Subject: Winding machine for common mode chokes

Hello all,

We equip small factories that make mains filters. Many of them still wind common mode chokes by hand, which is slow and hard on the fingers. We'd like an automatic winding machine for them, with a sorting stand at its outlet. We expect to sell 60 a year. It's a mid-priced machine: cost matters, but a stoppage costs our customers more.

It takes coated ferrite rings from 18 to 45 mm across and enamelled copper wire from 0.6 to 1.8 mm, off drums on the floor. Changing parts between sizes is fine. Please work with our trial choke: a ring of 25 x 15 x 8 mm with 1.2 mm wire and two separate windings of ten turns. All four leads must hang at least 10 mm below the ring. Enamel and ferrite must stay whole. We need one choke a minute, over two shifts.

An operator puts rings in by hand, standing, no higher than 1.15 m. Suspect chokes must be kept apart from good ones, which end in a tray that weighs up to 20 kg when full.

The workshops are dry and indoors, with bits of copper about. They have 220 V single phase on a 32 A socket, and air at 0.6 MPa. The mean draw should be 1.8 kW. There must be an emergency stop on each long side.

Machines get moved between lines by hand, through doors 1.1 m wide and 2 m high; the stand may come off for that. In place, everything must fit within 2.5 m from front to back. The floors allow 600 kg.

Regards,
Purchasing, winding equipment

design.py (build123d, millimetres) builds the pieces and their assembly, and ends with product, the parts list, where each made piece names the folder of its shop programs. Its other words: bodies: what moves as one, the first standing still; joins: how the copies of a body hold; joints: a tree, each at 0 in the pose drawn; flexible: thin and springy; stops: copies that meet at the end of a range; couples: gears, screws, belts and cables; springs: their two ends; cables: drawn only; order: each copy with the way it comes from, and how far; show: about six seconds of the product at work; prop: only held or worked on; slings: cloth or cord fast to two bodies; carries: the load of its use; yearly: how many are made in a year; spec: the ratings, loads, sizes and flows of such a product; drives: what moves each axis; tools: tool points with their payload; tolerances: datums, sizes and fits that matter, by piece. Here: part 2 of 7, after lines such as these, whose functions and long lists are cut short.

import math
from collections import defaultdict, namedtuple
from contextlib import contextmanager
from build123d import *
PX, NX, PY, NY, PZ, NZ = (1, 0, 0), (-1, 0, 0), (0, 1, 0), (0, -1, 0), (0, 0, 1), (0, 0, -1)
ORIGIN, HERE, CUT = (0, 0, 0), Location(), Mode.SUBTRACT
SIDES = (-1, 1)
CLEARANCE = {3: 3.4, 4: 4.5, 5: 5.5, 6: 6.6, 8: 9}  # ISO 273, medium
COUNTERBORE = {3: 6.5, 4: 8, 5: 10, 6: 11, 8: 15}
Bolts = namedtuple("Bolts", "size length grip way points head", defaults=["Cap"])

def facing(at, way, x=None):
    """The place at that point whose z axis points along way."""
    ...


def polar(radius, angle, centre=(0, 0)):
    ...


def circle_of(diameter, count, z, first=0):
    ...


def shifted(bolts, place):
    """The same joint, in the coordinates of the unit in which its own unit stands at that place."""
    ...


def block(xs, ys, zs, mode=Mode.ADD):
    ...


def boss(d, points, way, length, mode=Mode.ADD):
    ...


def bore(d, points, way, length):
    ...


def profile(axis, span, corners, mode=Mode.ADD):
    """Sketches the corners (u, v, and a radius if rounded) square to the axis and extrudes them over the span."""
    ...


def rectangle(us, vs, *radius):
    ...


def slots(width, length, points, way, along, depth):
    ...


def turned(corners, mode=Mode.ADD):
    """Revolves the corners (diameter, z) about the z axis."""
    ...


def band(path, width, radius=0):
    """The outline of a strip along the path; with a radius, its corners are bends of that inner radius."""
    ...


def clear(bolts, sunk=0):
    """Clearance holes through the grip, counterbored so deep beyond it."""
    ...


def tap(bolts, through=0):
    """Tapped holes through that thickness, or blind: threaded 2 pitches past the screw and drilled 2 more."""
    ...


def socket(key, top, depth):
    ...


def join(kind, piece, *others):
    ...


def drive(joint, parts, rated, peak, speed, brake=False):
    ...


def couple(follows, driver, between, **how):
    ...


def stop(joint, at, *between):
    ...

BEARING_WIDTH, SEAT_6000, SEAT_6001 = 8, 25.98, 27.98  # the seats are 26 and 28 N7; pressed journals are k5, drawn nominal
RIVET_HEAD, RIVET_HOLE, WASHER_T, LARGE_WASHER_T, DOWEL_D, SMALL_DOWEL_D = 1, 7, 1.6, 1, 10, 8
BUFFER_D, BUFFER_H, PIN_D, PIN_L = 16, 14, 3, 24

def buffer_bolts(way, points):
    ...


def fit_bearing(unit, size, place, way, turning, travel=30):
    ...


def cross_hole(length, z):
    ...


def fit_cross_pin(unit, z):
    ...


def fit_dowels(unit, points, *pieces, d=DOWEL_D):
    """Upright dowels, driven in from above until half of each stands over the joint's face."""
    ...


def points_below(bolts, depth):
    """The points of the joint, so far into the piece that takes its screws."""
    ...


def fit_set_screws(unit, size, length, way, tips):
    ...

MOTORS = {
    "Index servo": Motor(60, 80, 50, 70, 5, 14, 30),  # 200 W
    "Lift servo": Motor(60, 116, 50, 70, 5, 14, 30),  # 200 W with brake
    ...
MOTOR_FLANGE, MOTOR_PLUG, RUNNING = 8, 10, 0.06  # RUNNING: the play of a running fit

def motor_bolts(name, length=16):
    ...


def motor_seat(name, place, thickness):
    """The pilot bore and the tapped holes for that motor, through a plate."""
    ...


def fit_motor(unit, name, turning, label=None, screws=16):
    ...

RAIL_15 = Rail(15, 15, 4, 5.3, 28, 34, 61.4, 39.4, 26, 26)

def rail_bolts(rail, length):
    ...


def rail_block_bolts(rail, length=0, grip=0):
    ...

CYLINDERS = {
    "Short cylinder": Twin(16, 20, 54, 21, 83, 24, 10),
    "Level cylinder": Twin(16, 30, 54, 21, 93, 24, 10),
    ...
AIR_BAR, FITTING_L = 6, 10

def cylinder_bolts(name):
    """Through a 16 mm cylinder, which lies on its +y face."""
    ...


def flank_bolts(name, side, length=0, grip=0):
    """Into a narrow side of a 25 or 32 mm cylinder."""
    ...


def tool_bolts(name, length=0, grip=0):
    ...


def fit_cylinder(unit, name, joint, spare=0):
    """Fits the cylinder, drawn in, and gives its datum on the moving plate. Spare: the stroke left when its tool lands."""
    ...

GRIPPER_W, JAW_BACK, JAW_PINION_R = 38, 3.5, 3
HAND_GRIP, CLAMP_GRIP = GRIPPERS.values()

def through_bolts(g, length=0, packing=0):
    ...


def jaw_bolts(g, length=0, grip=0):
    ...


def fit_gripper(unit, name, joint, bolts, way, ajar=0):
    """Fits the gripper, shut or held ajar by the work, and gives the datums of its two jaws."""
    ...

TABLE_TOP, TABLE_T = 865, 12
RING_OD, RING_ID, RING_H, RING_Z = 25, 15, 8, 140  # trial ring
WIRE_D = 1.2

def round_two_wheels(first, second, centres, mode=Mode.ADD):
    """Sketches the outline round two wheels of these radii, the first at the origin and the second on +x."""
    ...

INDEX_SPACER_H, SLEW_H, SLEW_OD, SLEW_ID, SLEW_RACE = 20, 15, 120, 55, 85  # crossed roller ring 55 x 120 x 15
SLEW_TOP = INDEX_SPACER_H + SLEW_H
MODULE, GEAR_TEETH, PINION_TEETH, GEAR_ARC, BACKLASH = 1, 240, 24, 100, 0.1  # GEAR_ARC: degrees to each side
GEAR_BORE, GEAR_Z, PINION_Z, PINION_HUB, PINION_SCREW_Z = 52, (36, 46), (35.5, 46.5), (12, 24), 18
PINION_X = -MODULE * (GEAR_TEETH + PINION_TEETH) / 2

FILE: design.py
GUIDE_Z, HOOK_WAY, GUIDE_SPIGOT, GUIDE_OD = (47, 54), 18, 26, 46
SPACER_DOWELS, PEDESTAL_DOWELS = circle_of(108, 2, 0), [(-78, s * 12, GEAR_Z[1]) for s in SIDES]
SLEW_OUTER_BOLTS = Bolts(5, 40, SLEW_TOP - 5.4, PZ, circle_of(105, 8, 0, 22.5))
SLEW_INNER_BOLTS = Bolts(5, 16, 5.5, PZ, circle_of(65, 8, SLEW_TOP))
GUIDE_BOLTS = Bolts(4, 60, GUIDE_Z[1] - 4.5, PZ, circle_of(38, 4, 0, 45))
INDEX_PLATE_BOLTS = Bolts(6, 20, 10, PZ, [(PINION_X + a * 25, b * 45, 0) for a in SIDES for b in SIDES])
PEDESTAL_BOLTS = Bolts(5, 20, 10, PZ, [(-102, s * 11, GEAR_Z[1]) for s in SIDES])
INDEX_SWING, INDEX_STOP_R = 91, 75
INDEX_STOP_BOLT = Bolts(6, 35, 26, NZ, [(-INDEX_STOP_R, 0, GEAR_Z[0])])
INDEX_BUFFERS = buffer_bolts(PZ, [(*polar(INDEX_STOP_R, s * (180 - INDEX_SWING - 2 * math.degrees(math.asin(BUFFER_D / 2 / INDEX_STOP_R)))), 0) for s in SIDES])
PINION_GUARD_BOLTS = Bolts(4, 12, 4, PZ, [(PINION_X - 4, s * 36, INDEX_PLATE_BOLTS.grip) for s in SIDES])
CLAMP_X, BAR_X, BAR_H, CLAMP_AJAR = -56, (22.5, 30.5), 14, 1  # AJAR: what a jaw has left to squeeze with
REST_T, REST_STEP, REST_RELIEF, REST_ROOT = 12, -53, (-42, 125), 2  # RELIEF: the corner of the room for the wrap rollers
LEDGE_Z, RING_TOP = RING_Z - 4.5, RING_Z - 4.5 + RING_H
FINGER_Z, FINGER_BACK, FINGER_HALF = (131, RING_Z + BAR_H / 2), BAR_X[0] + CLAMP_AJAR, 7
FINGER_ARC, FINGER_KNEE = (-28, 14), 14  # ARC: degrees of the ring that a finger covers; short on the side where the nipper bends the start lead
LEDGE_R, GROOVE_R, CLAW_R, CLAW_ANGLE = RING_OD / 2 - 3, RING_OD / 2 + 0.8, RING_OD / 2 - 1.5, 30  # for coated cores of 24.6 x 7.7 to 25.6 x 8.6
CLAW_Z = [RING_TOP + (RING_OD / 2 - radius) / math.tan(math.radians(CLAW_ANGLE)) for radius in (GROOVE_R, CLAW_R)]
LEDGE_CHAMFER, CLAW_CHAMFER = 0.5, 0.8
RING_CLAMP = facing((CLAMP_X, 0, RING_Z), PX, NY)
BAR_BOLTS, RING_CLAMP_BOLTS = jaw_bolts(CLAMP_GRIP, 16, 8), through_bolts(CLAMP_GRIP, 50, REST_T)
CLAMP_FINGER_BOLTS = Bolts(3, 14, BAR_X[1] - BAR_X[0], PX, [(FINGER_BACK, s * 4, RING_Z) for s in SIDES])  # x points away from the ring


def make_index_spacer():  # its rim centres the bearing; set true to the table's hole, and reamed with the table for its dowels
    top, seat = INDEX_SPACER_H, SLEW_OD + 0.04
    with BuildPart() as spacer:
        turned([(SLEW_RACE + 7, 0), (SLEW_OD + 8, 0), (SLEW_OD + 8, top + 3), (seat + 1, top + 3), (seat, top + 2.5), (seat, top), (SLEW_RACE + 7, top)])
        clear(SLEW_OUTER_BOLTS._replace(grip=top))
        bore(DOWEL_D, SPACER_DOWELS, PZ, top)
    return spacer.part


def make_gear_sleeve():  # centres the gear in the bearing
    low, step, top, spigot, tight = INDEX_SPACER_H + 6, GEAR_Z[0], GEAR_Z[1] - 1, SLEW_ID - 0.03, GEAR_BORE + 0.04
    with BuildPart() as sleeve:
        turned([(GUIDE_OD + 1.5, low), (spigot - 1, low), (spigot, low + 0.5), (spigot, step), (tight, step), (tight, top - 0.5), (tight - 1, top), (GUIDE_OD + 1.5, top)])
    return sleeve.part


def make_slew_ring(inner):
    play, mid = RUNNING * inner, INDEX_SPACER_H + SLEW_H / 2
    race = [(SLEW_RACE - play, INDEX_SPACER_H), (SLEW_RACE - play, mid - 3), (SLEW_RACE + 6 - play, mid), (SLEW_RACE - play, mid + 3), (SLEW_RACE - play, SLEW_TOP)]
    with BuildPart() as ring:
        turned([*race, *[(SLEW_ID if inner else SLEW_OD, z) for z in (SLEW_TOP, INDEX_SPACER_H)]])
        if inner:
            tap(SLEW_INNER_BOLTS, SLEW_H)
        else:
            clear(SLEW_OUTER_BOLTS, sunk=6)
    return ring.part


def make_guide_tube():  # its spigot lines the table's hole, with a bell mouth for the tail that comes up
    d = GUIDE_SPIGOT - 0.3
    with BuildPart() as tube:
        turned([(d - 2, -TABLE_T), (d - 0.6, -TABLE_T), (d, 0.3 - TABLE_T), (d, 0), (GUIDE_OD, 0), (GUIDE_OD, GUIDE_Z[0]), (HOOK_WAY, GUIDE_Z[0]), (HOOK_WAY, 0)])
        clear(GUIDE_BOLTS._replace(grip=GUIDE_Z[0]))
    return tube.part


def make_hook_guide_plate():
    low, top = GUIDE_Z
    with BuildPart() as plate:
        turned([(HOOK_WAY, low), (56, low), (56, top - 1), (54, top), (28, top), (16, low + 2), (16, low + 1)])
        clear(GUIDE_BOLTS, sunk=5)
    return plate.part


def tooth_gaps(teeth, angles, span):
    """Cuts involute gaps of 20 degrees about the z axis, centred on these angles."""
    pitch, pressure = MODULE * teeth / 2, math.radians(20)
    base, root, tip = pitch * math.cos(pressure), pitch - 1.25 * MODULE, pitch + 1.1 * MODULE

    def flank(radius, side):
        roll = math.acos(min(base / radius, 1))
        half = (math.pi * MODULE / 2 + BACKLASH) / (2 * pitch) - (math.tan(pressure) - pressure) + math.tan(roll) - roll
        return polar(radius, side * math.degrees(half))

    with BuildSketch(mode=Mode.PRIVATE) as gap:
        with BuildLine():
            for s in SIDES:
                start = max(base, root)
                ThreePointArc(flank(start, s), flank(pitch, s), flank(tip, s))
                if start > root:
                    Line(flank(root, s), flank(start, s))
            for radius in (root, tip):
                Line(flank(radius, -1), flank(radius, 1))
        make_face()
    with BuildSketch(Plane.XY.offset(span[0])) as gaps:
        with Locations(*[Rot(0, 0, angle) for angle in angles]):
            add(gap.sketch)
    extrude(gaps.sketch, span[1] - span[0], dir=PZ, mode=CUT)


def make_index_gear(cut=True):
    tip = MODULE * (GEAR_TEETH / 2 + 1)
    with BuildPart() as gear:
        boss(2 * tip, [(0, 0, GEAR_Z[0])], PZ, GEAR_Z[1] - GEAR_Z[0])
        profile("z", GEAR_Z, [polar(2 * tip, 180 - GEAR_ARC), (*polar(50, 180 - GEAR_ARC), 9), (45, 25, 20), (45, -25, 20), (*polar(50, GEAR_ARC - 180), 9), polar(2 * tip, GEAR_ARC - 180), (2 * tip, -tip), (2 * tip, tip)][::-1], CUT)
        bore(GEAR_BORE, [(0, 0, GEAR_Z[0])], PZ, GEAR_Z[1] - GEAR_Z[0])
        bore(CLEARANCE[6], [(*polar(85, 180 + s * 80), GEAR_Z[0]) for s in SIDES], PZ, GEAR_Z[1] - GEAR_Z[0])  # to hold the blank
        clear(SLEW_INNER_BOLTS, sunk=6)
        bore(SMALL_DOWEL_D, PEDESTAL_DOWELS, NZ, GEAR_Z[1] - GEAR_Z[0])
        for bolts in (PEDESTAL_BOLTS, INDEX_STOP_BOLT):
            tap(bolts, GEAR_Z[1] - GEAR_Z[0])
        if cut:
            step = 360 / GEAR_TEETH
            tooth_gaps(GEAR_TEETH, [180 + k * step for k in range(-round(GEAR_ARC / step), round(GEAR_ARC / step) + 1)], GEAR_Z)
    return gear.part


def make_gear_shim():
    with BuildPart() as shim:
        turned([(SLEW_ID + 0.5, SLEW_TOP), (SLEW_RACE - 5, SLEW_TOP), (SLEW_RACE - 5, GEAR_Z[0]), (SLEW_ID + 0.5, GEAR_Z[0])])
        clear(SLEW_INNER_BOLTS)
    return shim.part


def make_index_pinion(cut=True):
    tip, neck, shaft, (low, top) = MODULE * (PINION_TEETH + 2), MODULE * (PINION_TEETH - 3), MOTORS["Index servo"].shaft, PINION_HUB
    with BuildPart() as pinion:  # the hob runs out over the neck
        turned([(shaft + 1, low), (tip, low), (tip, top), (neck, top), (neck, PINION_Z[0]), (tip, PINION_Z[0]), (tip, PINION_Z[1]), (shaft, PINION_Z[1]), (shaft, low + 0.5)])
        for way in (NX, PY):
            bore(4, [(0, 0, PINION_SCREW_Z)], way, tip / 2)
        if cut:
            tooth_gaps(PINION_TEETH, [(k + 0.5) * 360 / PINION_TEETH for k in range(PINION_TEETH)], PINION_Z)
    return pinion.part


def make_index_motor_plate():
    with BuildPart() as plate:
        profile("z", (0, INDEX_PLATE_BOLTS.grip), rectangle((PINION_X - 37, PINION_X + 37), (-55, 55), 4))
        motor_seat("Index servo", Pos(PINION_X, 0, 0), INDEX_PLATE_BOLTS.grip)
        slots(CLEARANCE[6], 9, INDEX_PLATE_BOLTS.points, PZ, PX, INDEX_PLATE_BOLTS.grip)  # to set the teeth's backlash
        tap(PINION_GUARD_BOLTS, INDEX_PLATE_BOLTS.grip)
    return plate.part


def make_pinion_guard():
    foot, roof, x = INDEX_PLATE_BOLTS.grip, PINION_Z[1] + 1.5, PINION_X
    half = [(x + 16, 28), (x - 1, 28, 6), (x - 18, 10, 10)]
    with BuildPart() as guard:
        profile("z", (foot, roof + 2), half + [(u, -v, *radius) for u, v, *radius in half[::-1]])
        profile("z", (foot, foot + PINION_GUARD_BOLTS.grip), rectangle((x - 10, x + 2), (-40.5, 40.5), 4))
        bore(MODULE * (GEAR_TEETH + 2) + 5, [(0, 0, foot)], PZ, roof - foot)
        bore(MODULE * (PINION_TEETH + 2) + 4, [(x, 0, foot)], PZ, roof - foot)
        clear(PINION_GUARD_BOLTS)
    return guard.part


def make_index_stop():
    hole, sink, grip = CLEARANCE[6], COUNTERBORE[6], INDEX_STOP_BOLT.grip
    with BuildPart() as post:
        turned([(hole, 0), (BUFFER_D, 0), (BUFFER_D, grip + 7), (sink, grip + 7), (sink, grip), (hole, grip)])
    return post.part


def make_clamp_pedestal():  # screwed to the gear on the bench, and reamed through it for its dowels
    foot, top = GEAR_Z[1] + PEDESTAL_BOLTS.grip, RING_Z - CLAMP_GRIP.thick / 2 - REST_T
    with BuildPart() as pedestal:
        profile("y", (-GRIPPER_W / 2, GRIPPER_W / 2), [(-112, GEAR_Z[1]), (-66, GEAR_Z[1]), (CLAMP_X - 2, top - 20), (CLAMP_X - 2, top), (-88, top), (-88, foot, 7), (-112, foot)])
        clear(PEDESTAL_BOLTS)
        bore(SMALL_DOWEL_D, PEDESTAL_DOWELS, PZ, SMALL_DOWEL_D + 2)
        bore(SMALL_DOWEL_D - 0.2, PEDESTAL_DOWELS, PZ, SMALL_DOWEL_D + 4)
        tap(shifted(RING_CLAMP_BOLTS, RING_CLAMP))
    return pedestal.part


def make_clamp_rest(root=REST_ROOT):  # takes the hook's pull off the gripper's guides; the bars are screwed on with a 0.05 feeler under them
    bed, w, (x, z), radius = RING_Z - CLAMP_GRIP.thick / 2, GRIPPER_W / 2, REST_RELIEF, [root] * bool(root)
    half = [(-88, w, 3), (-42, w, 9), (-29, 34, 3), (-16, 34, 1), (-16, 25, 1), (-30, 11, 12)]
    with BuildPart() as rest:
        profile("z", (bed - REST_T, RING_Z - BAR_H / 2 - 0.05), half + [(u, -v, r) for u, v, r in half[::-1]])
        profile("y", (-2 * w, 2 * w), [(-88, bed), (REST_STEP, bed, *radius), (REST_STEP, RING_Z), (-88, RING_Z)], CUT)
        profile("y", (-2 * w, 2 * w), [(x, bed - REST_T), (0, bed - REST_T), (0, z), (x, z, *radius)], CUT)
        clear(shifted(RING_CLAMP_BOLTS, RING_CLAMP))
    return rest.part


def make_clamp_bar():
    face, root, end = CLAMP_GRIP.face, CLAMP_GRIP.face + BAR_BOLTS.grip, 9 - CLAMP_X
    with BuildPart() as bar:
        profile("y", (-BAR_H / 2, BAR_H / 2), [(face, 0.5), (root, 0.5), (root, 23, 5), (BAR_X[1], 32), (BAR_X[1], end), (BAR_X[0], end), (BAR_X[0], 37, 5), (face, 28)])
        clear(BAR_BOLTS)
        clear(shifted(CLAMP_FINGER_BOLTS, (RING_CLAMP * Pos(CLAMP_AJAR, 0, 0)).inverse() * Rot(0, 0, -90)))
    return bar.part


def make_clamp_finger(groove=True):  # its slanted claw presses the ring down on a flat ledge; changed with the ring's size
    (low, top), (finish, start) = FINGER_Z, FINGER_ARC
    right = [polar(LEDGE_R - 1, finish), (FINGER_HALF / math.tan(math.radians(-finish)), -FINGER_HALF), (FINGER_BACK, -FINGER_HALF)]
    left = [(FINGER_BACK, FINGER_HALF), (FINGER_KNEE, FINGER_HALF), (*polar(RING_OD / 2, start), 3.2), polar(LEDGE_R - 1, start)]
    ledge = [(LEDGE_R, LEDGE_Z - LEDGE_CHAMFER), (LEDGE_R + LEDGE_CHAMFER, LEDGE_Z), (GROOVE_R, LEDGE_Z)]
    claw = [(GROOVE_R, CLAW_Z[0]), (CLAW_R, CLAW_Z[1]), (CLAW_R, top - CLAW_CHAMFER), (CLAW_R + CLAW_CHAMFER, top)]
    section = ledge + claw if groove else [(LEDGE_R, LEDGE_Z), (CLAW_R, LEDGE_Z), (CLAW_R, top)]
    with BuildPart() as finger:
        profile("z", FINGER_Z, right + left)
        turned([(2 * radius, z) for radius, z in ((0, low), (LEDGE_R, low), *section, (0, top))], CUT)
        tap(CLAMP_FINGER_BOLTS)
    return finger.part


def fit_index(unit, n, bench):
    name = f"index {n}"
    table = unit.joint(name, "hinge", (0, 0, SLEW_TOP - SLEW_H / 2), PZ, (-INDEX_SWING, INDEX_SWING))
    fit_dowels(unit, SPACER_DOWELS, bench)
    unit.fit("Index spacer", PZ)
    unit.put([unit.copy("Index bearing outer ring"), table.copy("Index bearing inner ring")], PZ)
    unit.screw(SLEW_OUTER_BOLTS)
    seat = unit.at(Pos(PINION_X, 0, 0))
    rotor = seat.joint(f"{name} pinion", "hinge", ORIGIN, PZ)
    with unit.aside(f"{name} drive", PZ, 130):
        unit.fit("Index motor plate", PZ)
        motor = fit_motor(seat, "Index servo", rotor.body, name)
        pinion = rotor.fit("Index pinion", PZ, travel=30)
        for way in (NX, PY):
            fit_set_screws(rotor, 4, 6, way, [Vector(way) * 7 + Vector(0, 0, PINION_SCREW_Z)])
    unit.screw(INDEX_PLATE_BOLTS)
    buffers = unit.put([unit.copy("Buffer", Pos(p)) for p in INDEX_BUFFERS.points], PZ, 30)
    unit.screw(INDEX_BUFFERS)
    table.fit("Gear shim", PZ)
    with table.aside(f"{name} gear", PZ, 80):
        gear = table.fit("Index gear arc", PZ)
        join("press", gear, table.fit("Gear sleeve", NZ, travel=20))
        fit_dowels(table, PEDESTAL_DOWELS, gear, d=SMALL_DOWEL_D)
        post = table.bolt_on("Index stop", INDEX_STOP_BOLT, facing(INDEX_STOP_BOLT.points[0], NZ))
    table.screw(SLEW_INNER_BOLTS)
    for buffer, s in zip(buffers, SIDES):
        stop(name, -s * INDEX_SWING, post, buffer)
    unit.bolt_on("Pinion guard", PINION_GUARD_BOLTS)
    unit.fit("Guide tube", PZ)
    unit.bolt_on("Hook guide plate", GUIDE_BOLTS)
    table.bolt_on("Clamp pedestal", PEDESTAL_BOLTS)
    table.fit("Clamp rest", PZ)
    # The gripper is screwed tight while its fingers hold a plug gauge that stands in the guide tube.
    jaws = fit_gripper(table.at(RING_CLAMP), "Clamp gripper", f"ring clamp {n}", RING_CLAMP_BOLTS, NY, CLAMP_AJAR)
    for jaw, s in zip(jaws, SIDES):
        with jaw.aside(jaw.body + " bar", PX, 30):
            jaw.fit("Clamp bar", PX)
            finger = unit.at(Rot(0, 0, s * 90), jaw.body).bolt_on("Clamp finger", CLAMP_FINGER_BOLTS, way=NX, travel=30)
        jaw.screw(BAR_BOLTS)
        if s < 0:
            stop(f"ring clamp {n}", 0, finger, table.fit("Ring core", PY, Pos(0, 0, LEDGE_Z), travel=30))
    couple(rotor.body, name, (pinion, gear), ratio=-GEAR_TEETH / PINION_TEETH)
    drive(name, motor, 6, 18, 180)


# ---------------------------------------------------------------- wrap spindle: z = 0 on its plate's front

HEAD_Y = (40, 52)
HEAD_T = HEAD_Y[1] - HEAD_Y[0]
SPINDLE_D, SPINDLE_FRONT, SPINDLE_COLLAR, SPINDLE_NOSE, SPINDLE_PIN_Z, HOUSING_D = 12, 24, 26, 36, 31, 36
SPINDLE_BOLTS = Bolts(4, 16, 8, PZ, circle_of(47, 4, 0, 45))
BIG_TEETH, SMALL_TEETH, BELT_CENTRES, BELT_W, BELT_Z, HUB_Z = 72, 24, 136.07, 15, -29.5, -17  # HTD 3M belt, 420 long
TEETH_Z = [BELT_Z + s * (BELT_W / 2 + 1) for s in SIDES]
BIG_R, SMALL_R = (teeth * 3 / (2 * math.pi) - 0.38 for teeth in (BIG_TEETH, SMALL_TEETH))
WRAP_AT, WRAP_LEAN, WRAP_ARM, WRAP_SWEEP = (60, RING_Z), -44, 82, (-151, 156)  # LEAN: where the motor lies
WRAP_TRAIL, WRAP_SHIFT = 12, CYLINDERS["Short cylinder"].stroke  # TRAIL: degrees from the first roller back to the second
BELT_T, GUARD_R, GUARD_WALL, GUARD_BACK, TENSION_PLAY = 1.18, 18, 1.5, -42.5, 3.5  # PLAY: the motor slides so far to tension its belt
BELT_GUARD_BOLTS = Bolts(5, 40, -HEAD_T - GUARD_BACK, NZ, [(x, 0, -HEAD_T) for x in (50, 82)], "Button")
WRAP_ROLLER_D, WRAP_ROLLER_ROOT, WRAP_ROLLER_W, WRAP_HUB_L = 16, 10, 9, 10.5
WRAP_ROLLER_BOLTS = Bolts(4, 20, WRAP_HUB_L, PZ, [(*polar(WRAP_ARM, angle), SPINDLE_NOSE) for angle in (0, -WRAP_TRAIL)], "Button")
WRAP_MOTOR = facing((*polar(BELT_CENTRES, WRAP_LEAN), 0), NZ)
WRAP_BACK = Pos(0, WRAP_SHIFT, 0)  # the wrap unit rests drawn back
WRAP_PLATE_Y = [y + WRAP_SHIFT for y in HEAD_Y]
WRAP_CYLINDER = facing((98, WRAP_PLATE_Y[1] + CYLINDERS["Short cylinder"].plate, 10.5), NY, NX)
WRAP_PLATE_BOLTS = shifted(tool_bolts("Short cylinder", 20, HEAD_T), WRAP_CYLINDER)
WRAP_RAIL_X, WRAP_RAIL_L, WRAP_SADDLE_Y, WRAP_SADDLE_TOP = 226, 100, (WRAP_PLATE_Y[1], 124), 78
WRAP_RAIL, WRAP_BLOCK = (facing((WRAP_RAIL_X, y, 0), PZ, PY) for y in (90, 104))
WRAP_BLOCK_BOLTS = shifted(rail_block_bolts(RAIL_15, 40, 35), WRAP_BLOCK)
WRAP_SADDLE_BOLTS = Bolts(5, 20, HEAD_T, NY, [(WRAP_RAIL_X + s * 9, WRAP_PLATE_Y[1], z) for s in SIDES for z in (42, 70)])


def on_head(point):
    return facing((point[0], HEAD_Y[0], point[1]), NY)


def spindle_seat():
    """The housing's bore, and the motor's seat, which is long in the line of the belt."""
    seat = WRAP_BACK * on_head(WRAP_AT)
    motor, line = seat * WRAP_MOTOR, seat * Rot(0, 0, WRAP_LEAN)
    bore(HOUSING_D, [seat.position], PY, HEAD_T)
    tap(shifted(SPINDLE_BOLTS, seat), HEAD_T)
    tap(shifted(BELT_GUARD_BOLTS, line), HEAD_T)
    slots(MOTORS["Servo"].pilot + 0.3, MOTORS["Servo"].pilot + 0.3 + TENSION_PLAY, [motor.position], PY, line.x_axis.direction, HEAD_T)
    bore(5 + TENSION_PLAY, shifted(motor_bolts("Servo"), motor).points, PY, HEAD_T)


def make_spindle_housing():
    front, back, d, seat = SPINDLE_FRONT, -HEAD_T, HOUSING_D - 0.04, SEAT_6001
    with BuildPart() as housing:
        turned([(0, back), (d - 1, back), (d, back + 0.5), (d, 0), (56, 0), (56, SPINDLE_BOLTS.grip), (d, SPINDLE_BOLTS.grip), (d, front - 0.5), (d - 1, front), (0, front)])
        turned([(0, back), (29, back), (seat, back + 0.5), (seat, back + BEARING_WIDTH), (24, back + BEARING_WIDTH), (24, front - BEARING_WIDTH), (seat, front - BEARING_WIDTH), (seat, front - 0.5), (29, front), (0, front)], CUT)
        clear(SPINDLE_BOLTS)
    return housing.part


def make_spindle():
    d, tail = SPINDLE_D, TEETH_Z[0]
    with BuildPart() as spindle:
        turned([(0, tail), (d - 1, tail), (d, tail + 0.5), (d, SPINDLE_FRONT), (16, SPINDLE_FRONT), (16, SPINDLE_COLLAR), (d - 0.02, SPINDLE_COLLAR), (d - 0.02, SPINDLE_NOSE - 0.5), (d - 1, SPINDLE_NOSE), (0, SPINDLE_NOSE)])
        for z in (SPINDLE_PIN_Z, HUB_Z):
            cross_hole(d, z)
    return spindle.part


def make_spindle_pulley():
    with BuildPart() as pulley:
        turned([(SPINDLE_D, -HEAD_T), (16, -HEAD_T), (16, -13), (30, -13), (30, TEETH_Z[1]), (2 * BIG_R, TEETH_Z[1]), (2 * BIG_R, TEETH_Z[0]), (SPINDLE_D, TEETH_Z[0])])
        cross_hole(30, HUB_Z)
    return pulley.part


def make_motor_pulley(shaft=14):  # the slit hub's own screw isn't drawn
    back, front = TEETH_Z
    with BuildPart() as pulley:
        turned([(shaft, -12.5), (28, -12.5), (28, front), (2 * SMALL_R, front), (2 * SMALL_R, back), (28, back), (28, back - 1), (shaft, back - 1)])
        block((0, 14), (-0.5, 0.5), (front + 1, -12.5), CUT)
    return pulley.part


def make_belt_guard(big=BIG_R + BELT_T + 1.5, centres=BELT_CENTRES, bolts=BELT_GUARD_BOLTS):
    back = -HEAD_T
    with BuildPart() as guard:
        for grow, mode in ((GUARD_WALL, Mode.ADD), (0, CUT)):
            with BuildSketch(Plane.XY.offset(back)) as outline:
                round_two_wheels(big + grow, GUARD_R + grow, centres)
            extrude(outline.sketch, back - GUARD_BACK - GUARD_WALL + grow, dir=NZ, mode=mode)
        boss(10, bolts.points, NZ, bolts.grip)
        clear(bolts)
    return guard.part

def make_wrap_arm():
    half = 4.5
    x, y = polar(WRAP_ARM, -WRAP_TRAIL)
    head = [(x - 18, -half, 8), (x - half - 1, y - half, 4), (x + half, y - half, 4), (WRAP_ARM + half, half, 4)]
    with BuildPart() as arm:  # slim, to pass the clamp's bars and rest from the first turn to the last
        profile("z", (SPINDLE_COLLAR, SPINDLE_NOSE), [(-12, -12, 8), (8, -12, 4), (18, -half, 8), *head, (18, half, 8), (8, 12, 4), (-12, 12, 8)])
        bore(SPINDLE_D, [(0, 0, SPINDLE_COLLAR)], PZ, SPINDLE_NOSE - SPINDLE_COLLAR)
        tap(WRAP_ROLLER_BOLTS, SPINDLE_NOSE - SPINDLE_COLLAR)
        cross_hole(PIN_L, SPINDLE_PIN_Z)
    return arm.part


def make_wrap_roller(hub):  # a wide mouth gathers the tail, and a steep groove keeps it while the rollers slide back
    play, mid, w = RUNNING * hub, 1 + WRAP_ROLLER_W / 2, WRAP_ROLLER_W / 2
    race = [(7 - play, mid - w), (7 - play, mid - 1), (8.5 - play, mid), (7 - play, mid + 1), (7 - play, mid + w)]
    flank = [(WRAP_ROLLER_D, w), (WRAP_ROLLER_D, w - 0.6), (WRAP_ROLLER_D - 2, 1.3), (WRAP_ROLLER_ROOT, 0.9)]
    groove = [(d, mid + z) for d, z in flank] + [(d, mid - z) for d, z in flank[::-1]]
    with BuildPart() as roller:
        turned([*race, (7 - play, WRAP_HUB_L), (4, WRAP_HUB_L), (4, 0), (7 - play, 0)] if hub else [*race, *groove])
    return roller.part


def make_wrap_plate():
    right, step = WRAP_RAIL_X + RAIL_15.wide / 2, RAIL_15.top + 3
    tab = [(120, 26, 4), (68, 20, 3), (68, 2, 3)]  # for the cylinder, under the index gear
    with BuildPart() as plate:
        profile("y", WRAP_PLATE_Y, [*tab, (204, 2, 3), (204, step, 4), (right, step, 3), (right, 82, 6), (190, 82, 10), (88, 180, 14), (26, 172, 14), (26, 108, 14), (120, 50, 6)])
        spindle_seat()
        for bolts in (WRAP_PLATE_BOLTS, WRAP_SADDLE_BOLTS):
            clear(bolts)
    return plate.part


def make_wrap_saddle():
    with BuildPart() as saddle:
        block([WRAP_RAIL_X + s * (RAIL_15.wide / 2 + 2) for s in SIDES], WRAP_SADDLE_Y, (RAIL_15.top, WRAP_SADDLE_TOP))
        clear(WRAP_BLOCK_BOLTS, sunk=15)
        tap(WRAP_SADDLE_BOLTS)
    return saddle.part


def fit_spindle_bearings(seat, shaft):
    """The front bearing is pressed on the spindle, the housing on that, and the rear bearing on both: each with an anvil behind its ring."""
    with seat.aside(f"{shaft.body} shaft", PZ, 70):
        spindle = shaft.fit("Spindle", PZ)
        front = fit_bearing(seat, 6001, Pos(0, 0, SPINDLE_FRONT - BEARING_WIDTH), NZ, shaft.body, 70)
    housing = seat.fit("Spindle housing", NZ, travel=70)
    rear = fit_bearing(seat, 6001, Pos(0, 0, -HEAD_T), NZ, shaft.body, 45)
    for piece, rings in zip((spindle, housing), zip(front, rear)):
        join("press", piece, *rings)


def fit_spindle(unit, name):
    seat = unit.at(on_head(WRAP_AT))
    shaft = seat.joint(name, "hinge", (0, 0, 6), PZ, WRAP_SWEEP)
    with seat.aside(f"{name} spindle", PZ, 60):
        fit_spindle_bearings(seat, shaft)
    seat.screw(SPINDLE_BOLTS)
    arm = shaft.fit("Wrap arm", PZ, travel=20)
    join("press", fit_cross_pin(shaft, SPINDLE_PIN_Z), arm)
    big = shaft.fit("Spindle pulley", NZ, travel=30)
    join("press", fit_cross_pin(shaft, HUB_Z), big)
    rotor = seat.at(Pos(WRAP_MOTOR.position)).joint(f"{name} motor", "hinge", ORIGIN, PZ)
    flange = seat.at(WRAP_MOTOR)
    motor = fit_motor(flange, "Servo", rotor.body, name, screws=30)
    for part, depth in (("Large washer M5", HEAD_T), ("Nut M5", HEAD_T + LARGE_WASHER_T)):
        flange.put([flange.copy(part, Pos(p)) for p in points_below(motor_bolts("Servo"), depth)], PZ, 15)
    small = rotor.fit("Motor pulley", NZ, travel=30)
    join("clamp", small, motor[1])
    couple(rotor.body, name, (small, big), belt=seat.lay("Spindle belt", Pos(0, 0, BELT_Z) * Rot(0, 0, WRAP_LEAN)))
    seat.at(Rot(0, 0, WRAP_LEAN)).bolt_on("Belt guard", BELT_GUARD_BOLTS, travel=30)
    drive(name, motor, 3.6, 10.8, 1500)
    return shaft


def fit_wrap(unit, n):
    unit.bolt_on("Wrap rail", shifted(rail_bolts(RAIL_15, WRAP_RAIL_L), WRAP_RAIL), WRAP_RAIL)
    slide = unit.at(body=fit_cylinder(unit.at(WRAP_CYLINDER), "Short cylinder", f"wrap slide {n}").body)
    slide.fit("Wrap rail block", PY, WRAP_BLOCK, travel=70)
    slide.bolt_on("Wrap saddle", WRAP_BLOCK_BOLTS)
    with slide.aside(f"wrap unit {n}", NY, 5, (0, 0, 200)):
        slide.fit("Wrap plate", NY)
        arm = fit_spindle(slide.at(WRAP_BACK), f"wrap {n}")
        for tag, point in zip("AB", WRAP_ROLLER_BOLTS.points):
            axle = arm.at(Pos(point))
            axle.put([axle.copy("Wrap roller hub"), axle.joint(f"wrap roller {n}{tag}", "hinge", (0, 0, WRAP_HUB_L / 2), PZ).copy("Wrap roller")], PZ, 20)
        arm.screw(WRAP_ROLLER_BOLTS)
    for bolts in (WRAP_SADDLE_BOLTS, WRAP_PLATE_BOLTS):
        slide.screw(bolts)


# ---------------------------------------------------------------- head: column, wire feed, guide, cutter, nozzle, lead nipper
# The wire comes down from the mast, half round the pinch roller and up through the nip; the guide leads it over to the nozzle.

HEAD_COLUMN_X, HEAD_COLUMN_Y, HEAD_COLUMN_Z = (156, 196), (125, 175), (20, 355)  # it stands behind the wrap slide
HEAD_FOOT_BOLTS = Bolts(8, 30, HEAD_COLUMN_Z[0], PZ, [(x, y, 0) for x in (161, 191) for y in (112, 188)])
HEAD_DOWELS = [(x, 206, 0) for x in (161, 191)]  # reamed through foot and table once the nozzle is set to a gauge ring
HEAD_COLUMN_BOLTS = Bolts(8, 30, 11, NZ, [(sum(HEAD_COLUMN_X) / 2, y, HEAD_COLUMN_Z[0]) for y in (137, 163)])
HEAD_SPACER_X, HEAD_SPACER_Z = (HEAD_COLUMN_X[0], 188), (262, 352)
HEAD_BOLTS = Bolts(6, 100, HEAD_COLUMN_Y[0] - HEAD_Y[0], NY, [(x, HEAD_COLUMN_Y[0], z) for x in (165, 180) for z in (274, 340)])
HEAD_BEAM_Z, HEAD_KNEE = 370, (124, 378)
FEED_AT, FEED_ROLLER_D, FEED_SHAFT_D, TYRE_BORE, TYRE_W, PINCH_GROOVE = (210, 389), 18, 10, 12, 10, 0.4
PINCH_AT, PINCH_R = (FEED_AT[0] + FEED_ROLLER_D, FEED_AT[1]), (FEED_ROLLER_D + WIRE_D) / 2 - PINCH_GROOVE  # R: of the wire round it
NIP_X, DROP_X, WIRE_Z, ENTRY_R = PINCH_AT[0] - PINCH_R, PINCH_AT[0] + PINCH_R, 421, 20
FEED_SEAT = 26  # H7, for two 6000 bearings
FEED_CENTRES, FEED_LEAN = 94.5, -80  # HTD 3M belt, 261 long, on two pulleys of 24 teeth
FEED_DRIVE_AT = polar(FEED_CENTRES, FEED_LEAN, FEED_AT)
GEARHEAD, FEED_SERVO_L = (60, 42, 49), 52  # wide, high, deep
GEARHEAD_BOLTS = Bolts(5, 60, GEARHEAD[2], PZ, [(a * 22, b * 13, 0) for a in SIDES for b in SIDES])
FEED_GUARD_BOLTS = BELT_GUARD_BOLTS._replace(points=[(FEED_CENTRES / 2 + s * 16, 0, -HEAD_T) for s in SIDES])
NOZZLE_X, NOZZLE_Z, NOZZLE_PLATE_Z, BEND_R, GROOVE = 34, (289, 298), HEAD_BEAM_Z - 8, 35, 2.5
FLOOR_Z, GUIDE_X, GUIDE_TOP, COVER_T = WIRE_Z - WIRE_D / 2, (24, 190, 226), WIRE_Z + 5, 2
GUIDE_FACE, GUIDE_NOSE_Y, GUIDE_NOSE_Z = -GROOVE / 2, 18, FEED_AT[1] + FEED_ROLLER_D / 2 + 2  # its nose reaches over the feed roller
CUT_X, BRAKE_X, TOOL_L, TOOL_LEAN, PAD_GAP = 92, 146, 30, 45, 0.4  # PAD_GAP: over the floor, with no wire in
BRAKE_WINDOW = (BRAKE_X - 12, BRAKE_X + 10)
TONGUE_T, BLADE_ROOT, BLADE_LAND, BLADE_BEVEL = 5, 1, 0.2, 55  # BEVEL: degrees from the cylinder's plate
BLADE_HEEL = (TONGUE_T - BLADE_LAND) * math.tan(math.radians(BLADE_BEVEL))
ANVIL_X, ANVIL_T, ANVIL_FRONT, BLADE_SPARE = (CUT_X - 8, CUT_X + 8), 8, GUIDE_FACE + 0.2, 0.5  # SPARE: stroke left as the blade lands
SHOE_Y, SHOE_Z = (TONGUE_T + 0.05, 20), (28, 50)  # the bronze shoe behind the blade, from the cutter cylinder's datum
ANVIL_BOLTS = Bolts(4, 16, ANVIL_T, PZ, [(CUT_X, y, FLOOR_Z - ANVIL_T) for y in (24, 33)])
WIRE_GUIDE_BOLTS = Bolts(5, 20, HEAD_T, PY, [(x, HEAD_Y[0], 393) for x in (75, 172)])
COVER_BOLTS = Bolts(4, 8, COVER_T, NY, [(x, GUIDE_FACE, z) for x, z in ((32, 418), (58, 392), (104, 400), (182, 410))], "Button")
NOZZLE_PLATE_BOLTS = Bolts(5, 16, HEAD_BEAM_Z - NOZZLE_PLATE_Z, NZ, [(NOZZLE_X + 22, y, HEAD_BEAM_Z) for y in (12, 28)])
POST_D, DEFLECTOR_D, DEFLECTOR_SEAT = 26, 84, 20
SPIGOT_D, LINER_D, LINER_BORE, LINER_MOUTH, LINER_TAPER = 12, 8, WIRE_D + 0.2, 6, 22
NOZZLE_SCREW = (NOZZLE_X - SPIGOT_D / 2 + 0.01, 0, (NOZZLE_PLATE_Z + HEAD_BEAM_Z) / 2)
LEVER_Y, LEVER_Z, LEVER_PIVOT, SPRING_X, SPRING_SEAT = (4, 20), (319, 331), (PINCH_AT[0], 330), 296, 5
SPRING_BLOCK_X, SPRING_BLOCK_Y, SPRING_BLOCK_Z, SPRING_BLOCK_LEG = (260, 312), (2, HEAD_Y[0]), (276, 307), (286, 226)
SPRING_BLOCK_BOLTS = Bolts(5, 50, HEAD_Y[0] - SPRING_BLOCK_Y[0], NY, [(x, HEAD_Y[0], 291) for x in (268, 282)])
SPRING_Z = (SPRING_BLOCK_Z[1] - SPRING_SEAT, LEVER_Z[0] + SPRING_SEAT)
SPRING_D, SPRING_WIRE, SPRING_COILS, SPRING_FREE = 12, 2.2, 5, 25.5  # 180 N, and 200 N in the nip
PINCH_BOLT = Bolts(5, 20, 8, NY, [(PINCH_AT[0], LEVER_Y[0], PINCH_AT[1])])
RELEASE_L, RELEASE_AT = 40, (SPRING_X, sum(LEVER_Y) / 2, LEVER_Z[1] + 0.5)  # three turns of a thumb screw open the nip and hold it open
PIVOT_D, PIVOT_HUB = 10, 20  # the shoulder screw seats on a hardened washer
PIVOT_BOLT = Bolts(8, 13, WASHER_T, NY, [(LEVER_PIVOT[0], LEVER_Y[1] + 0.1 + WASHER_T, LEVER_PIVOT[1])])
FEED_BLOCK_T = HEAD_Y[0] - PIVOT_BOLT.points[0][1]
FEED_BLOCK_BOLTS = Bolts(5, 30, FEED_BLOCK_T, NY, [(202, HEAD_Y[0], z) for z in (330, 364)])
LEAD_AT, LEAD_ANGLE, LEAD_Z, LEAD_STROKE = (11, -4.5), -40, RING_Z - 14, CYLINDERS["Lead cylinder"].stroke  # AT: where the wire is cut
LEAD = Pos(*LEAD_AT, 0) * Rot(0, 0, LEAD_ANGLE)  # x points away from the ring
NIPPER = LEAD * Pos(LEAD_STROKE, 0, LEAD_Z)
NIPPER_W, NIPPER_X, NIPPER_PIVOT, NIPPER_OPEN, BLADE_W, BLADE_H, BLADE_TIP = 36, (32, 145), 22, 30, 5, 8, -4
CUT_DROP, JAW_SETBACK, NIPPER_PAD_Y, NIPPER_PAD_LOW = 3, 1.5, (WIRE_D / 6, 3), -0.5  # the pads give a third of the wire each; changed with the wire
LEAD_L = LEDGE_Z - LEAD_Z + CUT_DROP  # under the core
HANGER_T, HANGER_L, LEAD_STAND_T, LEAD_STAND_LEG = 10, 12, 20, (122, 150)
NIPPER_BOLTS = Bolts(5, 20, HANGER_T, NY, [(x, -NIPPER_W / 2, 0) for x in (52, 84)])
LEAD_CYLINDER = facing((80, -(NIPPER_W + HANGER_T) / 2, 77), NX, PZ)  # from the nipper's line; low behind the scrap chute
HANGER_BOLTS = shifted(tool_bolts("Lead cylinder", 20, HANGER_L), LEAD_CYLINDER)
LEAD_STAND_Y = [LEAD_CYLINDER.position.Y + CYLINDERS["Lead cylinder"].thick / 2 + y for y in (0, LEAD_STAND_T)]
LEAD_STAND_BOLTS = Bolts(6, 20, 10, PZ, [(x, sum(LEAD_STAND_Y) / 2, 0) for x in (161, 176)])
TOOL_FOOT, GUARD_SPACER = 6, 25
PAY_OFF_X, PAY_OFF_Y, PAY_OFF_W, PAY_OFF_T, PAY_OFF_TOP, PAY_OFF_KNEE = 329, sum(SPRING_BLOCK_Y) / 2, 20, 5, 598, 37
PAY_OFF_BOLTS = Bolts(4, 16, PAY_OFF_T, NZ, [(x, PAY_OFF_Y, SPRING_BLOCK_LEG[1]) for x in (267, 278)])
PAY_OFF_EYE = (PAY_OFF_X + PAY_OFF_T / 2, PAY_OFF_Y, PAY_OFF_TOP - 10)


def tool_cylinder(name, x, spare=0):
    """The slanted cylinder whose tool comes down on the wire at x."""
    c = CYLINDERS[name]
    u, v = polar(TOOL_L + c.stroke - spare + c.plate, 180 - TOOL_LEAN, (x, FLOOR_Z))
    du, dv = polar(1, -TOOL_LEAN)
    return facing((u, HEAD_Y[0] - c.width / 2, v), (du, 0, dv), PY)


CUTTER, BRAKE = tool_cylinder("Cutter cylinder", CUT_X, BLADE_SPARE), tool_cylinder("Brake cylinder", BRAKE_X)
CUTTER_BOLTS = shifted(flank_bolts("Cutter cylinder", 1, 25, HEAD_T + WASHER_T), CUTTER)
TONGUE_X = (ANVIL_FRONT - CUTTER.position.Y, 14)
SHOE_BOLTS = Bolts(5, 25, HEAD_T, PX, [(CYLINDERS["Cutter cylinder"].width / 2, sum(SHOE_Y) / 2, z) for z in (33, 45)])
BRAKE_BOLTS = shifted(flank_bolts("Brake cylinder", 1, 20, HEAD_T), BRAKE)
CUTTER_GUARD_BOLTS = shifted(flank_bolts("Brake cylinder", -1, 35, GUARD_SPACER + 1.5)._replace(head="Button"), BRAKE)


def make_head_column():
    with BuildPart() as column:
        block(HEAD_COLUMN_X, HEAD_COLUMN_Y, HEAD_COLUMN_Z)
        for bolts in (HEAD_COLUMN_BOLTS, HEAD_BOLTS):
            tap(bolts)
    return column.part


def make_head_spacer():  # leaves room for the feed belt
    with BuildPart() as spacer:
        profile("y", (HEAD_Y[1], HEAD_COLUMN_Y[0]), rectangle(HEAD_SPACER_X, HEAD_SPACER_Z))
        clear(HEAD_BOLTS)
    return spacer.part


def make_head_plate():
    left, low, sill, (x, z) = HEAD_COLUMN_X[0], HEAD_SPACER_Z[0], SPRING_BLOCK_Z[0], HEAD_KNEE
    feed, drive_seat = on_head(FEED_AT), on_head(FEED_DRIVE_AT)
    leg = [(left, low, 2), (194, low, 2), (194, sill, 2), (292, sill, 4), (292, 306, 4), (250, 312, 10), (240, 330, 10), (240, 410, 10), (226, GUIDE_TOP, 10)]
    beam = [(176, GUIDE_TOP, 10), (96, 496, 10), (22, 496, 20), (22, HEAD_BEAM_Z), (x - 10, HEAD_BEAM_Z, 4), (x, z, 6), (left, z - 14, 6)]
    with BuildPart() as plate:
        profile("y", HEAD_Y, leg + beam)
        bore(20, [feed.position, drive_seat.position], PY, HEAD_T)
        for bolts in (WIRE_GUIDE_BOLTS, HEAD_BOLTS, BRAKE_BOLTS, shifted(SHOE_BOLTS, CUTTER)):
            clear(bolts)
        bore(8.5, CUTTER_BOLTS.points, PY, HEAD_T)  # wide: the cutter is screwed tight with its blade flat on the shoe
        for bolts in (FEED_BLOCK_BOLTS, SPRING_BLOCK_BOLTS, shifted(GEARHEAD_BOLTS, drive_seat), shifted(FEED_GUARD_BOLTS, feed * Rot(0, 0, FEED_LEAN))):
            tap(bolts, HEAD_T)
    return plate.part


def make_head_foot():
    with BuildPart() as foot:
        profile("z", (0, HEAD_FOOT_BOLTS.grip), rectangle((HEAD_COLUMN_X[0] - 8, HEAD_COLUMN_X[1] + 8), (101, 218), 4))
        clear(HEAD_FOOT_BOLTS)
        clear(HEAD_COLUMN_BOLTS, sunk=9)
        bore(DOWEL_D, HEAD_DOWELS, PZ, HEAD_FOOT_BOLTS.grip)
    return foot.part


def guide_underside():
    """The lower edge of guide and cover, from left to right."""
    (left, middle, right), (x, z) = GUIDE_X, HEAD_KNEE
    return [(left, HEAD_BEAM_Z), (x, HEAD_BEAM_Z), (x, z), (middle, z), (middle, GUIDE_NOSE_Z), (right, GUIDE_NOSE_Z)]


def make_wire_guide():  # behind the anvil the groove is deeper and flared, so that a fresh end finds it
    left, middle, right = GUIDE_X
    line, mouth, groove, low = FLOOR_Z + GROOVE / 2, ANVIL_X[0], (GUIDE_FACE, -GUIDE_FACE), GUIDE_NOSE_Z
    with BuildPart() as guide:
        profile("y", (GUIDE_FACE, HEAD_Y[0]), [*guide_underside(), (right, GUIDE_TOP), (left, GUIDE_TOP)])
        profile("z", (low, GUIDE_TOP), [(middle, GUIDE_NOSE_Y, 8.5), (right, GUIDE_NOSE_Y), (right, HEAD_Y[0]), (middle, HEAD_Y[0])], CUT)
        block(BRAKE_WINDOW, (GUIDE_FACE, HEAD_Y[0]), (FLOOR_Z, GUIDE_TOP), CUT)
        block(ANVIL_X, (GUIDE_FACE, HEAD_Y[0]), (FLOOR_Z - ANVIL_T, GUIDE_TOP), CUT)
        profile("y", groove, band([(NIP_X, low - 1), (NIP_X, line), (ANVIL_X[1] - 1, line)], GROOVE, ENTRY_R - GROOVE / 2), CUT)
        profile("y", groove, [(NIP_X - 3, low), (NIP_X + 3, low), (NIP_X, low + 7)], CUT)
        profile("y", (GUIDE_FACE, 1 - GUIDE_FACE), band([(mouth + 3, line), (NOZZLE_X, line), (NOZZLE_X, HEAD_BEAM_Z - 1)], GROOVE, BEND_R - GROOVE / 2), CUT)
        profile("y", (GUIDE_FACE, 1 - GUIDE_FACE), [(mouth, FLOOR_Z - 1), (mouth, FLOOR_Z + GROOVE + 1.5), (mouth - 10, FLOOR_Z + GROOVE), (mouth - 10, FLOOR_Z)], CUT)
        for bolts in (WIRE_GUIDE_BOLTS, COVER_BOLTS, NOZZLE_PLATE_BOLTS, ANVIL_BOLTS):
            tap(bolts)
    return guide.part


def make_guide_cover():  # closes the groove, and rises in front of the blade to keep fingers from the cut
    (left, _, right), (before, behind), top, hood = GUIDE_X, BRAKE_WINDOW, GUIDE_TOP, GUIDE_TOP + 13
    window = [(behind, top), (behind, FLOOR_Z - 2), (before, FLOOR_Z - 2), (before, top)]
    outline = [*[(x, z + 0.5) for x, z in guide_underside()], (right, top), *window, (CUT_X + 19, top), (CUT_X + 6, hood), (CUT_X - 8, hood), (CUT_X - 14, top), (left, top)]
    with BuildPart() as cover:
        profile("y", (GUIDE_FACE - COVER_T, GUIDE_FACE), [(*corner, 2) for corner in outline])
        clear(COVER_BOLTS)
    return cover.part


def make_cutter_anvil(stock=0):
    with BuildPart() as anvil:
        block((ANVIL_X[0] + 0.2, ANVIL_X[1] - 0.2), (ANVIL_FRONT, HEAD_Y[0] - 0.5), (FLOOR_Z - ANVIL_T, FLOOR_Z + stock))
        clear(ANVIL_BOLTS._replace(grip=ANVIL_T + stock))
    return anvil.part


def tool_body(cylinder, tip):
    """Blade and pad: a foot on the cylinder's plate, and a tongue with this tip."""
    base = CYLINDERS[cylinder].plate
    top = base + TOOL_FOOT
    profile("x", (-14, 14), [(-13, base), (TONGUE_T, base), *[(y, base + TOOL_L + z) for y, z in tip], (0, top, 3.2), (-13, top)])
    clear(tool_bolts(cylinder, grip=TOOL_FOOT))


def make_cutter_blade(stock=0, rounded=True):
    foot = CYLINDERS["Cutter cylinder"].plate + TOOL_FOOT
    with BuildPart() as blade:
        tool_body("Cutter cylinder", [(TONGUE_T, stock * math.tan(math.radians(BLADE_BEVEL)) - BLADE_HEEL), (BLADE_LAND + stock, 0), (0, 0)])
        root = (TONGUE_X[0], foot, *[BLADE_ROOT] * rounded)
        profile("y", (-13, TONGUE_T), [(-14, foot), root, (TONGUE_X[0], foot + TOOL_L), (-14, foot + TOOL_L)], CUT)  # the tongue runs behind the cover
    return blade.part


def make_cutter_shoe():  # takes the side thrust of the slanted cut off the cylinder's rods; greased
    with BuildPart() as shoe:
        block((TONGUE_X[0], SHOE_BOLTS.points[0][0]), SHOE_Y, SHOE_Z)
        tap(SHOE_BOLTS)
    return shoe.part


def make_wire_brake_pad():
    lift = PAD_GAP / math.sin(math.radians(TOOL_LEAN))
    with BuildPart() as pad:
        tool_body("Brake cylinder", [(TONGUE_T, 3 - lift), (3, 3 - lift), (0, -lift)])
    return pad.part


def make_cutter_guard():
    y = CUTTER_GUARD_BOLTS.points[0][1] - GUARD_SPACER
    with BuildPart() as guard:
        profile("y", (y - 1.5, y), [(50, 426, 2), (76, 416, 20), (118, 428, 8), (124, 460, 20), (97, 494, 5)])
        clear(CUTTER_GUARD_BOLTS)
    return guard.part


def make_nozzle_plate():
    with BuildPart() as plate:
        profile("z", (NOZZLE_PLATE_Z, HEAD_BEAM_Z), rectangle((NOZZLE_X - 14, NOZZLE_X + 30), (-14, 36), 3))
        bore(SPIGOT_D, [(NOZZLE_X, 0, NOZZLE_PLATE_Z)], PZ, HEAD_BEAM_Z - NOZZLE_PLATE_Z)
        bore(4, [(NOZZLE_X, *NOZZLE_SCREW[1:])], NX, 14)
        clear(NOZZLE_PLATE_BOLTS)
    return plate.part


def make_nozzle():
    low, shoulder, top, seat, d = *NOZZLE_Z, HEAD_BEAM_Z - 0.5, DEFLECTOR_SEAT - 0.03, SPIGOT_D - 0.02
    with BuildPart() as nozzle:
        turned([(0, low), (seat - 1, low), (seat, low + 0.5), (seat, shoulder), (POST_D, shoulder), (POST_D, NOZZLE_PLATE_Z), (d, NOZZLE_PLATE_Z), (d, top - 0.5), (d - 1, top), (0, top)])
        bore(LINER_D, [(0, 0, low)], PZ, top - low)
    return nozzle.part


def make_nozzle_liner():  # a long taper gathers the end, and the close bore takes the bend's curl out; changed with the wire
    low, top, d = NOZZLE_Z[0], HEAD_BEAM_Z - 0.5, LINER_D - 0.04
    with BuildPart() as liner:
        turned([(7, low), (d, low), (d, top), (LINER_MOUTH, top), (LINER_BORE, top - LINER_TAPER), (LINER_BORE, low + 4), (3, low + 1.5)])
    return liner.part


def make_tail_deflector():
    low, top = NOZZLE_Z
    with BuildPart() as disc:
        turned([(DEFLECTOR_SEAT, low), (DEFLECTOR_D - 10, low), (DEFLECTOR_D, low + 5), (DEFLECTOR_D, top), (DEFLECTOR_SEAT, top)])
    return disc.part


def make_feed_block():  # z = 0 on the head plate's front, round the feed shaft
    (x, z), here = FEED_AT, on_head(FEED_AT).inverse()
    with BuildPart() as holder:
        profile("z", (0, FEED_BLOCK_T), rectangle((GUIDE_X[1] + 3 - x, 30), (LEVER_Z[0] - z, 18), 4))
        bore(21, [ORIGIN], PZ, FEED_BLOCK_T)
        bore(FEED_SEAT, [ORIGIN], PZ, 2 * BEARING_WIDTH)  # the head plate shuts both bearings in
        clear(shifted(FEED_BLOCK_BOLTS, here))
        tap(shifted(PIVOT_BOLT, here), FEED_BLOCK_T)
    return holder.part


def make_feed_shaft():  # z = 0 on the head plate's front
    d, tail, seat, (back, front) = FEED_SHAFT_D, TEETH_Z[0] - 1, TYRE_BORE - 0.06, (HEAD_Y[0] + s * TYRE_W / 2 for s in SIDES)
    with BuildPart() as shaft:
        turned([(0, tail), (d - 1, tail), (d, tail + 0.5), (d, 2 * BEARING_WIDTH), (13, 2 * BEARING_WIDTH), (13, back), (seat, back), (seat, front - 0.5), (seat - 1, front), (0, front)])
    return shaft.part


def make_feed_gearhead():  # z = 0 on the head plate's front, round its output
    wide, high, deep = GEARHEAD
    with BuildPart() as case:
        profile("z", (0, deep), rectangle((-wide / 2, wide / 2), (-high / 2, high / 2), 3))
        bore(14 + RUNNING, [ORIGIN], PZ, 40)
        bore(24, [(0, 0, deep)], NZ, 0.8)  # bearing cap
        bore(7, GEARHEAD_BOLTS.points, PZ, deep)  # wide: it slides to tension the belt
    return case.part


def make_feed_servo():
    (wide, high, deep), low = GEARHEAD, -GEARHEAD[1] / 2 - FEED_SERVO_L
    with BuildPart() as motor:
        profile("y", (low + 14, -high / 2), rectangle((-wide / 2, wide / 2), (deep - wide, deep), 8))
        boss(wide - 4, [(0, low, deep - wide / 2)], PY, 14)  # encoder cap
        boss(16, [(0, low, deep - wide / 2)], NY, MOTOR_PLUG)
    return motor.part


def make_feed_output():
    with BuildPart() as shaft:
        boss(14, [(0, 0, TEETH_Z[0])], PZ, 39 - TEETH_Z[0])
        chamfer(shaft.edges().sort_by(Axis.Z)[0], 0.5)
    return shaft.part


def make_spring_block():  # seats the pinch spring and its thumb screw; its leg carries the pay-off mast
    (left, right), (low, top), (leg, foot) = SPRING_BLOCK_X, SPRING_BLOCK_Z, SPRING_BLOCK_LEG
    with BuildPart() as holder:
        profile("y", SPRING_BLOCK_Y, [(left, foot), (leg, foot), (leg, low, 8), (right, low, 6), (right, top, 3), (left, top, 3)])
        bore(SPRING_D + 0.5, [(*RELEASE_AT[:2], top)], NZ, SPRING_SEAT)
        release = Bolts(5, RELEASE_L, RELEASE_AT[2] - SPRING_Z[0] - 2.5, PZ, [(*RELEASE_AT[:2], SPRING_Z[0])])  # screwed right down
        for bolts in (release, PAY_OFF_BOLTS):
            tap(bolts)
        clear(SPRING_BLOCK_BOLTS)
    return holder.part


def make_pinch_lever():  # a bell crank
    (x, z), (low, top), hub, end = LEVER_PIVOT, LEVER_Z, PIVOT_HUB / 2, SPRING_X + 10
    upright = [(x + 8, z + 16, 8), (x + 8, PINCH_AT[1] + 8, 6), (x - 8, PINCH_AT[1] + 8, 6), (x - 8, z + 22, 10), (x - hub, z + hub, 10)]
    with BuildPart() as lever:
        profile("y", LEVER_Y, [(x - hub, low, 8), (end, low, 3), (end, top, 3), (x + 32, top, 12), *upright])
        bore(PIVOT_D, [(x, LEVER_Y[0], z)], PY, LEVER_Y[1] - LEVER_Y[0])
        bore(SPRING_D + 0.5, [(*RELEASE_AT[:2], low)], PZ, SPRING_SEAT)
        bore(6.5, [RELEASE_AT], NZ, top - low + 0.5)
        tap(PINCH_BOLT, LEVER_Y[1] - LEVER_Y[0])
    return lever.part


def make_pinch_roller(hub):
    play, d, root = RUNNING * hub, FEED_ROLLER_D, FEED_ROLLER_D - 2 * PINCH_GROOVE
    race = [(10 - play, 0.3), (10 - play, 3), (12 - play, 4), (10 - play, 5), (10 - play, 7.7)]
    with BuildPart() as roller:
        turned([*race, (9, 8), (5, 8), (5, 0), (9, 0)] if hub else [*race, (d, 7.7), (d, 5), (root, 4.3), (root, 3.7), (d, 3), (d, 0.3)])
    return roller.part


def make_pivot_screw():
    thread, d, length = PIVOT_BOLT.size, PIVOT_D - 0.04, 16.2
    with BuildPart() as screw:
        turned([(0, -PIVOT_BOLT.length), (thread, -PIVOT_BOLT.length), (thread, 0), (d, 0), (d, length), (16, length), (16, length + 7), (0, length + 7)])
        socket(5, length + 7, 4.2)
    return screw.part


def make_lead_stand():  # it reaches over the index gear
    (left, right), foot, nose = LEAD_STAND_LEG, LEAD_STAND_BOLTS.grip, LEAD_CYLINDER.position.X + 6
    low, top = (LEAD_CYLINDER.position.Z + s * CYLINDERS["Lead cylinder"].width / 2 for s in SIDES)
    toe = LEAD_STAND_BOLTS.points[1][0] + 8
    with BuildPart() as stand:
        profile("y", LEAD_STAND_Y, [(left, 0), (toe, 0), (toe, foot), (right, foot, 5), (right, top, 6), (nose, top, 2), (nose, low, 2), (left, low, 6)])
        tap(shifted(cylinder_bolts("Lead cylinder"), LEAD_CYLINDER))
        clear(LEAD_STAND_BOLTS)
    return stand.part


def make_nipper_hanger():  # changed for rings of over 40 across
    back, bolts = HANGER_BOLTS.points[0][0], shifted(NIPPER_BOLTS, LEAD.inverse() * NIPPER)
    front, end, foot = back - HANGER_L, bolts.points[1][0] + 8, LEAD_CYLINDER.position.Z - 26
    low, top = (LEAD_Z + s * NIPPER_W / 2 for s in SIDES)
    with BuildPart() as hanger:
        profile("y", (-NIPPER_W / 2 - HANGER_T, -NIPPER_W / 2), [(front, foot, 2), (back, foot), (back, low, 4), (end, low, 2), (end, top, 2), (front + 26, top, 6), (front, low - 2, 6)])
        clear(bolts)
        clear(HANGER_BOLTS)
    return hanger.part


def nipper_jaw(side, root):
    """Bevelled edges cut below; above, the steel stands back from the wire and has a recess for its pad."""
    h = BLADE_H / 2
    section = [(0, 0.05 - CUT_DROP), (0, -0.05 - CUT_DROP), (JAW_SETBACK, -h), (BLADE_W, -h), (BLADE_W, h), (JAW_SETBACK, h), (JAW_SETBACK, JAW_SETBACK - CUT_DROP)]
    profile("x", (BLADE_TIP, root), [(side * y, z) for y, z in section[::side]])
    block((BLADE_TIP, -BLADE_TIP), (0, side * NIPPER_PAD_Y[1]), (NIPPER_PAD_LOW, h), CUT)


def make_nipper_pad():  # springy, so that it holds the lead and lets the edges meet
    with BuildPart() as pad:
        block((BLADE_TIP, -BLADE_TIP), NIPPER_PAD_Y, (NIPPER_PAD_LOW, BLADE_H / 2))
    return pad.part


def make_lead_nipper():
    half, (front, back), h = NIPPER_W / 2, NIPPER_X, BLADE_H / 2 + 0.03
    with BuildPart() as nipper:
        profile("x", NIPPER_X, rectangle((-half, half), (-half, half), 3))
        block((NIPPER_PIVOT - 6, front), (-9, 9), (-6.5, 6.5))
        block((NIPPER_PIVOT - 6, front), (-BLADE_W - 0.2, 9), (-h, h), CUT)
        block((NIPPER_PIVOT - 8, NIPPER_PIVOT - 5.5), (-9, -1.5), (-h - 1, h + 1))
        nipper_jaw(-1, NIPPER_PIVOT - 6)
        boss(4, [(NIPPER_PIVOT, 0, -h)], PZ, 2 * h)
        boss(9, [(back, s * 8, 0) for s in SIDES], PX, FITTING_L)
        tap(NIPPER_BOLTS, 12)
    return nipper.part


def make_nipper_blade():
    pivot = [(NIPPER_PIVOT, 0, -BLADE_H / 2)]
    with BuildPart() as blade:
        nipper_jaw(1, NIPPER_PIVOT - 1)
        boss(2 * BLADE_W + 0.2, pivot, PZ, BLADE_H)
        bore(4 + RUNNING, pivot, PZ, BLADE_H)
    return blade.part
